**Background**

Turners who work long or heavy shafts support the free end with a revolving centre in the tailstock. On small diameters a common centre keeps the tool from the end of the work. We need a revolving centre with a long, slim nose for Morse 5 tailstocks, sold to general machine shops.

We make lathe accessories. We have turning, milling, broaching, grinding, heat treatment and surface finishing in house, and regular suppliers of forgings, castings, sheet-metal parts, springs, mouldings, bearings and seals.

**Goals**

- Carry one end of a 1,000 kg workpiece, with up to 9.8 kN of tailstock thrust.
- Run at 2,500 rpm. At that speed and a fifth of both loads, the bearings last 1,500 hours.
- Run-out at the point: 0.01 mm at most. Deflection: 0.05 mm at most under 1 kN across the point.
- Nothing wider than 36 mm within 45 mm of the tip. The body behind the nose is at most 65 mm across at its front end.
- The turner can align the tailstock with a dial gauge on the centre.
- An ordinary workshop can take up play and replace the bearings.

**Constraints**

- Fits Morse 5 sockets to DIN 228. The rear end lies 129.5 mm behind the gauge line, where the tailstock screw ejects it.
- Some customers pull it in with an M18 x 2.5 drawbar, which needs 25 mm of thread.
- Fits 60° centre holes to DIN 332, up to 16 mm across.
- At most 145 mm ahead of the gauge line, and 3.5 kg.
- Flood coolant and chips; 5 to 70 °C.
- 1,500 a year, in lots of some hundreds; factory cost at most €120.

# The design

**What the point has to carry**

Half of a 1,000 kg workpiece puts 4.9 kN across the point. The tailstock adds 9.8 kN along the axis. I take both together as the strength case. Full load belongs to slow, heavy work, so life at speed is judged at a fifth of both loads.

The slim nose sets the difficulty. The work bears about 10 mm behind the tip, and the first bearing must sit behind the nose and its seals. That puts the load 70 mm ahead of the front bearing's middle.

**Where to put the second bearing**

The obvious layout has both radial bearings in the head, ahead of the quill. The head is 61.5 mm long, which leaves at most about 32 mm between bearing middles. The front bearing would then carry 4.9 x (1 + 70/32), nearly 16 kN, which is the whole static rating of the bearing that fits. A head stretched to the 145 mm limit would give about 49 mm, and the front bearing would still carry 4.9 x (1 + 70/49) = 12 kN. Life goes with the cube of the load, so it would last about a third as long as at the 8.4 kN reached below.

So the spindle runs back into the shank, with its rear bearing 97.5 mm behind the front one. The rear bearing carries 4.9 x 70.4/97.5 = 3.5 kN and the front one 8.4 kN.

At the rear bearing the Morse taper is only about 41 mm across. A common 25 mm ball bearing is 47 mm outside and can't go in. A needle bearing NK 25/20 is 33 mm outside and leaves nearly 4 mm of wall. It has no inner ring, so the rollers run on the spindle itself, and the tail can slide in them as it warms.

**Thrust gets its own bearing**

A double-row angular contact bearing could take both loads. With 8.4 kN across and 9.8 kN along, it would use about its whole static rating of 15.6 kN. I add a 51206 thrust ball bearing, rated near 51 kN.

The spindle's collar pushes the front bearing's inner ring, then a spacer, then the thrust bearing's shaft washer. The balls pass the force to the housing washer, on a ground step in the body. The front bearing's outer ring has 0.5 mm free behind it, so the body can't push back on it. The 2.5 mm spacer is needed because the turning washer is 52 mm across and would otherwise rub the fixed outer ring.

The front bearing is a 3006, 30 x 55 x 19. The next size, 62 mm outside, needs a thread and wall round it that bring the front of the body to about 66 mm, over the 65 allowed. With the 3006 it is 59 mm.

**One cover sets the preload**

A cover held by screws round the bearing would also break the 65 mm limit. Instead the cover has an M56 x 0.75 thread of its own, which leaves a 1.5 mm wall at the body's mouth. It presses only on the outer ring, and so loads both ball bearings against each other.

A spacer ground to match each centre would also set the preload, but that means measuring and grinding 1,500 of them a year. The cost aim decides for the thread. The fitter screws the cover in until the end play is gone, then 15° more, which is 0.75 x 15/360 = 0.03 mm. I estimate 1.3 kN of preload. Low-strength thread locker holds the setting. The flange stands 0.6 mm off the body, because short bearings and the other limits can close it by up to 0.58 mm. At that extreme only 0.02 mm is left for the last 0.03, so the flange lands before the preload is full. The cover's spigot must grow by over 0.01 mm, plus the wear to be taken up later; the fitter also checks that the flange still stands clear after the last 15°.

**A spindle that is also a bearing track**

The spindle is 100Cr6 at about 60 HRC, for the needles and for wear at the point. The nose is 32 mm across, and a cone of about 30° leads down to a 60° point 18 mm across.

At the collar the 30 mm journal sees 4.9 kN x 61 mm / 2,650 mm³ = 113 MPa. A ground fillet of 0.8 mm raises that locally to about 245 MPa, and still clears the bearing's corner.

Under 1 kN a plain 30 mm shaft with these spans bends 1,000 x 70.4² x 168 / (3 x 210,000 x 39,800) = 0.033 mm at the point. Needle play adds up to 0.02 x 70.4/97.5 = 0.014, and the bearings' give comes on top.

Any error in the front bearing is multiplied by 1.7 at the point. So the point is ground last, with the finished centre held by its taper and turning on its own bearings.

**Keeping coolant out at rest and at speed**

A narrow gap alone lets coolant in when the spindle stops. A lip alone meets every chip. I use both. A 47 mm shield, pressed on the nose, flings coolant off and forms a bent 0.5 mm gap with the cover. Behind it a 35 x 47 x 7 seal faces outward on the ground collar. Its lip slides at 4.6 m/s at 2,500 rpm.

Two holes in the shield let a pin spanner reach the cover, so play is taken up without dismantling.

At the back, a cap screws into the M18 thread. Its 8 mm head brings the shank to 129.5 mm and passes the ejecting push to the body, clear of the spindle.

**Bar, hardening and grinding**

The body is 42CrMo4, turned from quenched and tempered bar. It takes nearly 6 kg of bar for a 1.4 kg part, but lots of some hundreds hardly repay forging dies. Only the taper is induction hardened, so the thin threaded mouth stays tough. The taper, bearing seats, thrust step and an 18 mm band for the dial gauge are then ground. The seats end in undercuts for the wheel.

The spindle is turned from annealed bar, hardened and ground. Cover, shield and cap are C45, turned and blackened. The cover's pressing face, register, thread and seal seat are cut in one chucking, so that they run true to each other.

Bearings, spacer and seal are catalogue parts.

**Putting it together**

1. Press the needle bearing into the shank and grease it.
2. Press the front bearing onto the spindle from the tail, then add the spacer and press on the thrust bearing's shaft washer.
3. Lay the thrust bearing's housing washer and balls in the body, then slide this group in from the front.
4. Press the seal into the cover, pass the cover over the nose and set the preload.
5. Press the shield home on the collar and screw in the cap.
6. Run in, grind the point and read its run-out.

For repair, the cover draws the spindle about 6 mm forward as it unscrews, and the rest is pulled by hand. A press then pushes the nose out of the shield.

**Check against the brief**

- Strength at full load: met for the steel. The spindle sees about 245 MPa at its fillet, against a fatigue limit near 700, and the body's neck about 90 MPa, thrust included, or some 220 at its fillet, against a yield of 650. The front bearing has the least reserve, 8.4 kN against 15.6, and isn't shown to hold until its tilt is reckoned in.
- 2,500 rpm: to be tested for heat. I estimate 80 W of idle loss.
- 1,500 hours: to be tested. The estimate is 290 million turns, or 1,900 hours.
- Run-out 0.01 mm: to be tested on every centre, against a drawing limit of 0.005.
- Deflection 0.05 mm at 1 kN: not shown. Shaft and needle play alone take up to 0.047, so the bearings' give must be worked out and the play picked closer to suit, then tested.
- Tool room: met. The nose is 32 mm across for 54 mm behind the tip; the body's front end is 59 mm.
- Alignment: met by the ground band, its axis within about 0.01 mm of the taper's.
- Play and repair: met for end play, with a pin spanner, once the cover's spigot has grown. Needle play can't be taken up, only cured with a new bearing or spindle; the buyer has yet to say if that will do. The ball bearings can be changed with gentle heat and a press, but the point may then need grinding again. Changing the needle bearing is to be tested, as a puller can reach behind it by only 1.5 mm.
- Morse 5 and ejection: met, 129.5 mm with the cap in.
- Drawbar: met, 36 mm of thread.
- Centre holes: met, up to 18 mm.
- Length and mass: met, 128 mm and about 3.0 kg.
- Coolant, chips and 5 to 70 °C: to be tested, once the drawbar has its seal. The NBR seal and lithium grease suit those temperatures.
- €120 at 1,500 a year: not costed, which must be done before release. Catalogue bearings, bar stock and the threaded preload serve it.

The slim nose has its price. At full load the point moves about 0.2 mm and the spindle tilts some 0.08° in its front bearing. The ball loads that this causes there and in the thrust bearing have to be worked out before release. With both full loads kept on, I expect only about 3 million turns. Full thrust leaves only some 0.3 kN of preload on the outer ring. The needle bearing must be picked to its seat and tail to hold play to 0.01 to 0.02 mm. With a drawbar fitted the cap is out, and only the drawbar closes the rear. It needs a seal against coolant, which isn't in the model yet.

design.py (build123d, millimetres) builds the pieces and their assembly, and ends with product, the parts list, where each made piece names the folder of its shop programs. Its other words: bodies: what moves as one, the first standing still; joins: how the copies of a body hold; joints: a tree, each at 0 in the pose drawn; order: each copy with the way it comes from, and how far; show: about six seconds of the product at work; stands: false if it is held, hung or bolted down; mounted: what a wall, door or bench holds; part_of: the larger machine; yearly: how many are made in a year; spec: the ratings, loads, sizes and flows of such a product; fills: oil, gas, sand, potting or vacuum in a vessel, not drawn; tolerances: datums, sizes and fits that matter, by piece.

FILE: design.py
"""MT5 extended nose live centre. Each piece is built about its own Z axis, +Z toward the point."""
from math import radians, tan

from build123d import *


# Names that end in _z are measured along the axis from the gauge line.
gauge_d, taper, shank_length = 44.399, 1 / 19.002, 129.5
cap_d, cap_head, cap_r = 35.7, 8, 4
rear_z, rear_face_d, rear_bevel = cap_head - shank_length, 36.5, 1.5
taper_end_z, neck_d, neck_r = 3, 43.6, 1.2
drawbar_d, drawbar_pitch, drawbar_depth, drawbar_mouth = 18, 2.5, 36, 19  # M18 drawbar thread
drawbar_core = drawbar_d - drawbar_pitch

# Head
head_z, head_r, head_back_d = 6, 5, 68
band_z, band_d, band_bevel = 12, 69, 0.5  # ground true to the taper, for a dial gauge
cone_z, front_z, front_d = 30, 67.5, 59
edge = 0.3  # broken edges

# Bearings, seal and spacer: bore, outside, width
front_bore, front_od, front_width = 30, 55, 19  # 3006, the largest that passes the mouth of the head
thrust_bore, thrust_od, thrust_width = 30, 52, 16  # 51206
needle_bore, needle_od, needle_width = 25, 33, 20  # NK 25/20
seal_bore, seal_od, seal_width = 35, 47, 7  # DIN 3760 A
spacer_bore, spacer_d, spacer_width = 30.1, 42, 2.5  # DIN 988
needle_z, thrust_z = -60, 19.5
spacer_z = thrust_z + thrust_width
bearing_z = spacer_z + spacer_width
shoulder_z = bearing_z + front_width
front_middle_z, needle_middle_z = bearing_z + front_width / 2, needle_z + needle_width / 2

# Bores of the body
well_d, well_z, passage_d, chamber_d = 28, needle_z - 5, 34, 53.5
needle_seat_d = needle_od - 0.024  # low limit of N5
washer_seat_d, washer_seat_depth = thrust_od + 0.4, 4  # the washer centres itself on the balls
front_seat_z = bearing_z - 0.5  # a gap behind the outer ring leaves the thrust to the thrust bearing
undercut, undercut_width, ramp, root_r = 0.3, 2.5, 1, 0.5  # run-outs for the grinding wheel
lead, lead_length = 0.5, 2  # lead-ins for bearings and seal
cover_thread, cover_pitch, relief_width = 56, 0.75, 1.6  # M56 x 0.75, 6H/6g
relief_d, relief_z = cover_thread + 0.3, shoulder_z + 2.5  # the bearing seat runs on, to centre the cover

# Spindle
nose_d, nose_end_z, tip_z = 32, 87, 128
point_d, point_angle = 18, 60  # for DIN 332 centre holes
tip_d = 0.6  # the wheel leaves a small flat
point_slope = tan(radians(point_angle / 2))
point_z = tip_z - (point_d - tip_d) / 2 / point_slope
journal_d, journal_z = front_bore + 0.011, 27  # high limit of k5
shoulder_r, nose_r = 0.8, 0.5  # ground fillets behind and ahead of the collar that the seal runs on
waist_d, waist_z, tail_z = 29.5, needle_z + needle_width + 1, needle_z - 3  # the tail is free to grow in the needles
centre_d = 5  # centre hole in the tail
centre_depth = centre_d / 2 / point_slope

# Front cover
seam = 0.6  # short bearings and all other limits together close it by 0.58, so the cover always reaches the outer ring
cover_d, cover_face_d, cover_rim, cover_land, cover_r = 58, 52.5, 4, 1, 1.5
cover_spigot = front_z + seam - shoulder_z
cover_length = cover_spigot + cover_rim
register_d, register_length = front_od - 0.03, 3  # high limit of f7, in the bearing seat
cover_neck_d, cover_thread_length = cover_thread - 1.4, cover_spigot - relief_width
seal_depth = seal_width + 0.5
pin_d, pin_depth, pin_circle, pin_count = 4, 4, 41, 2  # for a pin spanner

# Dust shield
shield_d, shield_disc, shield_gap = 47, 1.5, 0.5
shield_z = shoulder_z + cover_length + shield_gap
shield_bore, hub_d, hub_length = nose_d - 0.04, 34, 6
collar_z = shield_z - hub_length  # the hub seats on the spindle's collar
access_d = pin_d + 0.2  # the spanner's pins reach the cover through the shield
cover_bore, recess_d = hub_d + 2 * shield_gap, seal_bore + 2 * shield_gap  # labyrinth round hub and collar
recess_depth = collar_z + shield_gap - shoulder_z

# Rear cap
stem_length, stem_neck_d, stem_neck = 26, 14.4, 5
socket_af, socket_depth, socket_mouth = 8, 6, 9.6  # for an 8 mm key
pilot_d, pilot_depth = 8.2, 8
pilot_point = pilot_d / 2 / tan(radians(140 / 2))

axis_height = band_d / 2
rated_newtons = 9810  # 1000 kg


def taper_point(z):
    return gauge_d + z * taper, z


def run_out(d, z, way):
    """Undercut in a ground round, ending at the shoulder z. way: 1 in a bore, -1 on a shaft."""
    floor, start = d + 2 * way * undercut, z + way * undercut_width
    return [(d, start), (floor, start - way * ramp), (floor, z, root_r)]


# Outlines as (diameter, z), each from an end of its piece inward; a third number rounds that corner.
morse_taper = [taper_point(rear_z + rear_bevel), taper_point(taper_end_z)]
shank_outline = [(rear_face_d, rear_z), *morse_taper, (neck_d, taper_end_z + ramp), (neck_d, head_z, neck_r),
                 (head_back_d, head_z, head_r), (head_back_d, band_z - band_bevel), (band_d, band_z)]
head_outline = [(front_d - 2 * edge, front_z), (front_d, front_z - edge), (band_d, cone_z), (band_d, band_z)]
head_bore = [(front_od + 2 * edge, relief_z), (front_od, relief_z - ramp), *run_out(front_od, front_seat_z, 1),
             (chamber_d, front_seat_z), (chamber_d, thrust_z + washer_seat_depth + lead_length),
             (washer_seat_d, thrust_z + washer_seat_depth), *run_out(washer_seat_d, thrust_z, 1)]
shank_bore = [(passage_d + 2 * lead, thrust_z), (passage_d, thrust_z - lead), (passage_d, needle_z + needle_width + lead_length),
              (needle_seat_d, needle_z + needle_width), *run_out(needle_seat_d, needle_z, 1), (well_d, needle_z)]
tail_outline = [(needle_bore - 2 * lead, tail_z), (needle_bore, tail_z + lead_length), *run_out(needle_bore, waist_z, -1),
                (waist_d - 2 * edge, waist_z), (waist_d, waist_z + edge), (waist_d, journal_z - lead_length), (journal_d, journal_z),
                (journal_d, shoulder_z, shoulder_r), (seal_bore - 2 * edge, shoulder_z), (seal_bore, shoulder_z + edge)]
collar_outline = [(nose_d, collar_z, nose_r), (seal_bore - 2 * lead, collar_z), (seal_bore, collar_z - lead_length),
                  (seal_bore, shoulder_z + edge)]
nose_outline = [(tip_d, tip_z), (point_d, point_z), (nose_d, nose_end_z), *collar_outline]
register_outline = [(register_d - 2 * edge, 0), (register_d, edge), (register_d, register_length)]
thread_outline = [(cover_thread, register_length + lead), (cover_thread, cover_thread_length)]
rim_outline = [(seal_od, cover_length), (cover_face_d, cover_length, cover_r), (cover_d, cover_spigot + cover_land), (cover_d, cover_spigot)]
seal_seat = [(seal_od + 2 * edge, 0), (seal_od, ramp), (seal_od, seal_depth, root_r), (recess_d, seal_depth),
             (recess_d, recess_depth), (cover_bore, recess_depth), (cover_bore, cover_length)]
hub_outline = [(hub_d, -hub_length), (hub_d, 0, root_r), (shield_d, 0)]
disc_outline = [(shield_d - 2 * edge, shield_disc), (shield_d, shield_disc - edge)]
hub_bore = [(nose_d + 2 * nose_r, -hub_length), (shield_bore, ramp - hub_length), (shield_bore, shield_disc)]
stem_outline = [(stem_neck_d, stem_length), (drawbar_d, stem_length - (drawbar_d - stem_neck_d) / 2), (drawbar_d, stem_neck)]
cap_rim = [(cap_d - 2 * edge, 0), (cap_d, -edge)]


def section(*points):
    """Half a section through the axis."""
    with BuildSketch(Plane.XZ) as sketch:
        Polygon(*[(p[0] / 2, p[1]) for p in points], align=None)
        for d, z, r in (p for p in points if len(p) == 3):
            fillet(sketch.vertices().sort_by_distance((d / 2, z, 0))[0], r)
    return sketch.sketch


def ring(bore, d, z0, z1, r=None):
    corners = [(bore, z0), (d, z0), (d, z1), (bore, z1)]
    return section(*[(*p, r) if r else p for p in corners])


def make_body():
    with BuildPart() as body:
        revolve(section((0, rear_z), *shank_outline[:-1], *head_outline[::-1], (0, front_z)), Axis.Z)
        revolve(section((0, relief_z), *head_bore, *shank_bore, (well_d, well_z), (0, well_z)), Axis.Z, mode=Mode.SUBTRACT)
        with Locations((0, 0, front_z)):  # cover thread and its relief
            Hole(cover_thread / 2, front_z - relief_z)
        revolve(ring(0, relief_d, relief_z, relief_z + relief_width), Axis.Z, mode=Mode.SUBTRACT)
        with Locations(Plane.XY.offset(rear_z).reverse()):  # drawbar thread, open to the bearings for greasing
            CounterSinkHole(drawbar_d / 2, drawbar_mouth / 2, drawbar_depth, counter_sink_angle=point_angle)
            Hole(drawbar_core / 2, well_z - rear_z)
    return body.part


def make_spindle():
    with BuildPart() as spindle:
        revolve(section((0, tail_z + centre_depth), (centre_d, tail_z), *tail_outline[:-1], *nose_outline[::-1], (0, tip_z)), Axis.Z)
    return spindle.part


def make_front_cover():
    with BuildPart() as cover:
        revolve(section(*register_outline, *thread_outline, (cover_neck_d, cover_thread_length), (cover_neck_d, cover_spigot),
                        *rim_outline[:0:-1], *seal_seat[::-1]), Axis.Z)
        with Locations((0, 0, cover_length)), PolarLocations(pin_circle / 2, pin_count):
            Hole(pin_d / 2, pin_depth)
    return cover.part


def make_dust_shield():
    with BuildPart() as shield:
        revolve(section(*hub_outline, *disc_outline[::-1], *hub_bore[::-1]), Axis.Z)
        with Locations((0, 0, shield_disc)), PolarLocations(pin_circle / 2, pin_count):
            Hole(access_d / 2, shield_disc)
    return shield.part


def make_rear_cap():
    floor = pilot_depth - cap_head
    with BuildPart() as cap:
        revolve(section((0, stem_length), *stem_outline, (stem_neck_d, stem_neck), (stem_neck_d, 0), *cap_rim,
                        (cap_d, -cap_head, cap_r), (0, -cap_head)), Axis.Z)
        with Locations(Plane.XY.offset(-cap_head).reverse()):  # hexagon socket
            CounterSinkHole(pilot_d / 2, socket_mouth / 2, pilot_depth, counter_sink_angle=90)
        revolve(section((0, floor), (pilot_d, floor), (0, floor + pilot_point)), Axis.Z, mode=Mode.SUBTRACT)
        with BuildSketch(Plane.XY.offset(-cap_head)):
            RegularPolygon(socket_af / 2, 6, major_radius=False)
        extrude(amount=socket_depth, mode=Mode.SUBTRACT)
    return cap.part


# Bought parts; each row of balls with its cage is one ring on the fixed part
ball_play, corner_r = 0.04, 1
front_ball, front_circle, front_rows, inner_land_d, outer_land_d = 6.35, 42.5, [(0, 0, 5), (0, 0, 14)], 38.5, 47
thrust_ball, thrust_circle, thrust_row, washer_width, housing_washer_bore = 7.9, 41, (0, 0, thrust_width / 2), 4.8, 32
needle_play, small_corner_r = 0.015, 0.5


def make_front_bearing_inner_ring():
    with BuildPart() as inner:
        revolve(ring(front_bore, inner_land_d, 0, front_width, corner_r), Axis.Z)
        with Locations(*front_rows):
            Torus(front_circle / 2, front_ball / 2 + ball_play, mode=Mode.SUBTRACT)
    return inner.part


def make_front_bearing_outer_ring():
    with BuildPart() as outer:
        revolve(ring(outer_land_d, front_od, 0, front_width, corner_r), Axis.Z)
        with Locations(*front_rows):
            Torus(front_circle / 2, front_ball / 2)
    return outer.part


def make_thrust_bearing_shaft_washer():
    with BuildPart() as washer:
        revolve(ring(thrust_bore, thrust_od, thrust_width - washer_width, thrust_width, small_corner_r), Axis.Z)
        with Locations(thrust_row):
            Torus(thrust_circle / 2, thrust_ball / 2 + ball_play, mode=Mode.SUBTRACT)
    return washer.part


def make_thrust_bearing_housing_washer():
    with BuildPart() as washer:
        revolve(ring(housing_washer_bore, thrust_od, 0, washer_width, small_corner_r), Axis.Z)
        with Locations(thrust_row):
            Torus(thrust_circle / 2, thrust_ball / 2)
    return washer.part


def make_spacer():
    with BuildPart() as spacer:
        revolve(ring(spacer_bore, spacer_d, 0, spacer_width), Axis.Z)
    return spacer.part


def make_needle_bearing():
    with BuildPart() as needles:  # ring, cage and rollers as one sleeve
        revolve(ring(needle_bore + needle_play, needle_od, 0, needle_width, small_corner_r), Axis.Z)  # F6 under the rollers, less the squeeze of its seat
    return needles.part


def make_lip_seal():
    with BuildPart() as seal:  # lip outward, against the coolant; as fitted, tight in its seat and on the collar
        revolve(section((37, 0), (seal_od, 0, small_corner_r), (seal_od, seal_width, small_corner_r), (44, seal_width), (44, 1.5),
                        (40, 1.5), (40, 6), (37, 6), (seal_bore, 5), (seal_bore, 4.5), (36, 3)), Axis.Z)
    return seal.part


def at(z):
    """A place on the axis, which lies along X."""
    return Location((z, 0, axis_height), (0, 90, 0))


if __name__ == "__main__":
    assembly = Compound(children=[
        at(0) * make_body(),  # Body-1
        at(0) * make_spindle(),  # Spindle-1
        at(shoulder_z) * make_front_cover(),  # Front cover-1
        at(shield_z) * make_dust_shield(),  # Dust shield-1
        at(spacer_z) * make_spacer(),  # Spacer-1
        at(rear_z) * make_rear_cap(),  # Rear cap-1
        at(bearing_z) * make_front_bearing_inner_ring(),  # Front bearing inner ring-1
        at(bearing_z) * make_front_bearing_outer_ring(),  # Front bearing outer ring-1
        at(thrust_z) * make_thrust_bearing_shaft_washer(),  # Thrust bearing shaft washer-1
        at(thrust_z) * make_thrust_bearing_housing_washer(),  # Thrust bearing housing washer-1
        at(needle_z) * make_needle_bearing(),  # Needle bearing-1
        at(shoulder_z + seal_depth - seal_width) * make_lip_seal(),  # Lip seal-1
    ])

front_bearing = {"bought": "double-row angular contact ball bearing 3006 P5, 30 x 55 x 19", "material": "bearing steel 100Cr6", "finish": "steel"}
thrust_bearing = {"bought": "thrust ball bearing 51206, 30 x 52 x 16", "material": "bearing steel 100Cr6", "finish": "steel"}
front_rings = ["Front bearing inner ring-1", "Front bearing outer ring-1"]
thrust_washers = ["Thrust bearing shaft washer-1", "Thrust bearing housing washer-1"]
ahead, behind = [1, 0, 0], [-1, 0, 0]


def thread(male, d, pitch, z0, z1):
    return {"male": male, "d": d, "pitch": pitch, "from": [0, 0, z0], "to": [0, 0, z1]}


def skin(d, z):
    return [d / 2, 0, z]


product = {
    "name": "MT5 extended nose live centre",
    "yearly": 1500,
    "pieces": {
        "Body": {"folder": "body", "material": "alloy steel 42CrMo4", "finish": "steel", "threads": [  # bright where ground, black elsewhere
            thread(False, cover_thread, cover_pitch, front_z, relief_z + relief_width),
            thread(False, drawbar_d, drawbar_pitch, rear_z, rear_z + drawbar_depth)]},
        "Spindle": {"folder": "spindle", "material": "bearing steel 100Cr6", "finish": "steel"},
        "Front cover": {"folder": "front_cover", "material": "steel C45", "finish": "blackened steel",
                        "threads": [thread(True, cover_thread, cover_pitch, register_length, cover_thread_length)]},
        "Dust shield": {"folder": "dust_shield", "material": "steel C45", "finish": "blackened steel"},
        "Rear cap": {"folder": "rear_cap", "material": "steel C45", "finish": "blackened steel",
                     "threads": [thread(True, drawbar_d, drawbar_pitch, stem_neck, stem_length)]},
        "Front bearing inner ring": {**front_bearing, "grams": 55},
        "Front bearing outer ring": {**front_bearing, "grams": 110},
        "Thrust bearing shaft washer": {**thrust_bearing, "grams": 48},
        "Thrust bearing housing washer": {**thrust_bearing, "grams": 87},
        "Spacer": {"bought": "support washer DIN 988 S 30 x 42 x 2.5, hardened and ground", "material": "spring steel", "finish": "steel", "grams": 13},
        "Needle bearing": {"bought": "machined needle roller bearing NK 25/20 P6, 25 x 33 x 20", "material": "bearing steel 100Cr6", "finish": "steel", "grams": 42},
        "Lip seal": {"bought": "radial shaft seal DIN 3760 A 35 x 47 x 7, NBR, steel case and garter spring", "material": "rubber NBR", "finish": "black rubber", "grams": 9},  # rubber and steel
    },
    "bodies": {"housing": ["Body-1"], "spindle": ["Spindle-1", "Dust shield-1", "Spacer-1", front_rings[0], thrust_washers[0]]},
    "joins": [
        [front_rings[0], "Spindle-1", "press"],
        [thrust_washers[0], "Spindle-1", "press"],
        ["Dust shield-1", "Spindle-1", "press"],
        ["Needle bearing-1", "Body-1", "press"],
        ["Lip seal-1", "Front cover-1", "press"],
        ["Front cover-1", "Body-1", "glue"],  # a few drops of low-strength thread locker keep the preload, and let go to the spanner
    ],
    "joints": [{"name": "spin", "type": "hinge", "on": "housing", "moves": "spindle", "at": [front_middle_z, 0, axis_height], "axis": ahead}],
    "order": [
        {"put": ["Body-1"]},
        {"put": ["Needle bearing-1"], "from": ahead, "travel": 135},  # picked to its seat and the tail, for 0.01 to 0.02 of play
        {"group": "spindle unit", "steps": [
            {"put": ["Spindle-1"]},
            {"put": front_rings, "from": behind, "travel": 125},
            {"put": ["Spacer-1"], "from": behind, "travel": 125},
            {"put": thrust_washers, "from": behind, "travel": 125}]},
        {"put": ["@spindle unit"], "from": ahead, "travel": 135},  # the outer ring is picked to its seat, for no play
        {"group": "cover unit", "steps": [
            {"put": ["Front cover-1"]},
            {"put": ["Lip seal-1"], "from": behind, "travel": 12}]},
        {"put": ["@cover unit"], "from": ahead, "travel": 75},  # 15 degrees past the last of the end play: 1.3 kN of preload, which full thrust doesn't lift
        {"put": ["Dust shield-1"], "from": ahead, "travel": 65},  # pressed home on the collar
        {"put": ["Rear cap-1"], "from": behind, "travel": 30},  # then the centre is run in, and its point ground on its own bearings
    ],
    "show": [{"move": {"spin": 1440}, "seconds": 6, "steady": True}],  # the work turns the spindle, at up to 2500 rpm
    "fills": [{"in": "Body-1", "of": "lithium grease NLGI 2", "litres": 0.01}],  # packed in the bearings
    "tolerances": {
        "Body": {"general": "ISO 2768-mK", "cones": [
            # Morse taper, size at the gauge line; angle AT5, in degrees; 85% contact on the ring gauge; run-out to both bearing seats
            {"at": skin(*taper_point(0)), "size": [-0.01, 0.01], "angle": [0, 0.006], "runout": 0.01, "ra": 0.4}], "features": [
            {"at": skin(front_od, front_middle_z), "size": "JS5", "ra": 0.4},
            {"at": skin(washer_seat_d, thrust_z + washer_seat_depth - ramp), "size": "H8", "position": 0.02},
            {"at": skin(thrust_circle, thrust_z), "place": 0.03, "runout": 0.005, "ra": 0.8},
            {"at": skin((chamber_d + front_od) / 2, front_seat_z), "place": 0.05},
            {"at": skin((cover_thread + front_d) / 2, front_z), "place": 0.05},
            {"at": skin(band_d, (band_z + cone_z) / 2), "size": "h7", "position": 0.01, "ra": 0.4},
            {"at": skin(needle_seat_d, needle_middle_z), "size": "H5", "position": 0.01, "ra": 0.4}]},  # 33 N5
        "Spindle": {"general": "ISO 2768-mK", "cones": [
            # Point: 60 degrees +15'/-0, its run-out read on the finished centre, held by its taper
            {"at": skin(point_d, point_z), "angle": [0, 0.25], "runout": 0.005, "ra": 0.4}], "features": [
            {"at": skin(journal_d, front_middle_z), "size": "h5", "ra": 0.4},  # 30 k5
            {"at": skin(seal_bore - 2 * ramp, shoulder_z), "place": 0.05, "runout": 0.005, "ra": 0.4},  # with its fillet
            {"at": skin(needle_bore, needle_middle_z), "size": "js5", "position": 0.01, "ra": 0.2},
            {"at": skin(seal_bore, shoulder_z + seal_width / 2), "size": "h8", "position": 0.01, "ra": 0.4},
            {"at": skin((nose_d + seal_bore) / 2, collar_z), "place": 0.05},
            {"at": skin(nose_d, shield_z), "size": "h5", "position": 0.01, "ra": 0.4}]},
        "Front cover": {"general": "ISO 2768-mK", "datums": [skin((seal_od + front_od) / 2, 0), skin(register_d, register_length / 2)], "features": [
            {"at": skin(register_d, register_length / 2), "size": "h7"},  # 55 f7
            {"at": skin(seal_od, seal_depth / 2), "size": "H8", "position": 0.05, "ra": 1.6},
            {"at": skin((cover_thread + cover_d) / 2, cover_spigot), "place": 0.05},
            {"at": skin(seal_od, cover_length), "place": 0.1},
            {"at": skin(recess_d - shield_gap, recess_depth), "place": 0.1},
            {"at": skin(cover_bore, cover_spigot), "size": "H10"}]},
        "Dust shield": {"general": "ISO 2768-mK", "features": [
            {"at": skin(shield_bore, 0), "size": "H6"},
            {"at": skin(hub_d, -hub_length / 2), "size": "h10"},
            {"at": skin(shield_d - ramp, 0), "place": 0.05}]},
    },
    "stands": False,
    "mounted": ["Body-1"],  # wedged in the tailstock quill
    "part_of": "lathe",
    "spec": {
        "size": [shank_length + tip_z, band_d, band_d], "grams": 3000, "rpm": 2500, "celsius": [5, 70],
        "mates": [["Body-1", "MT5 shank"], ["Body-1", "M18"]],
        "loads": [  # tailstock thrust, and this end's half of 1000 kg of work; at top speed a fifth of both gives some 1900 hours
            {"on": "Spindle-1", "newtons": rated_newtons, "way": behind, "at": [point_z + 5, 0, axis_height]},
            {"on": "Spindle-1", "newtons": rated_newtons / 2, "way": [0, 0, -1], "at": [point_z + 5, 0, axis_height]}],
    },
}
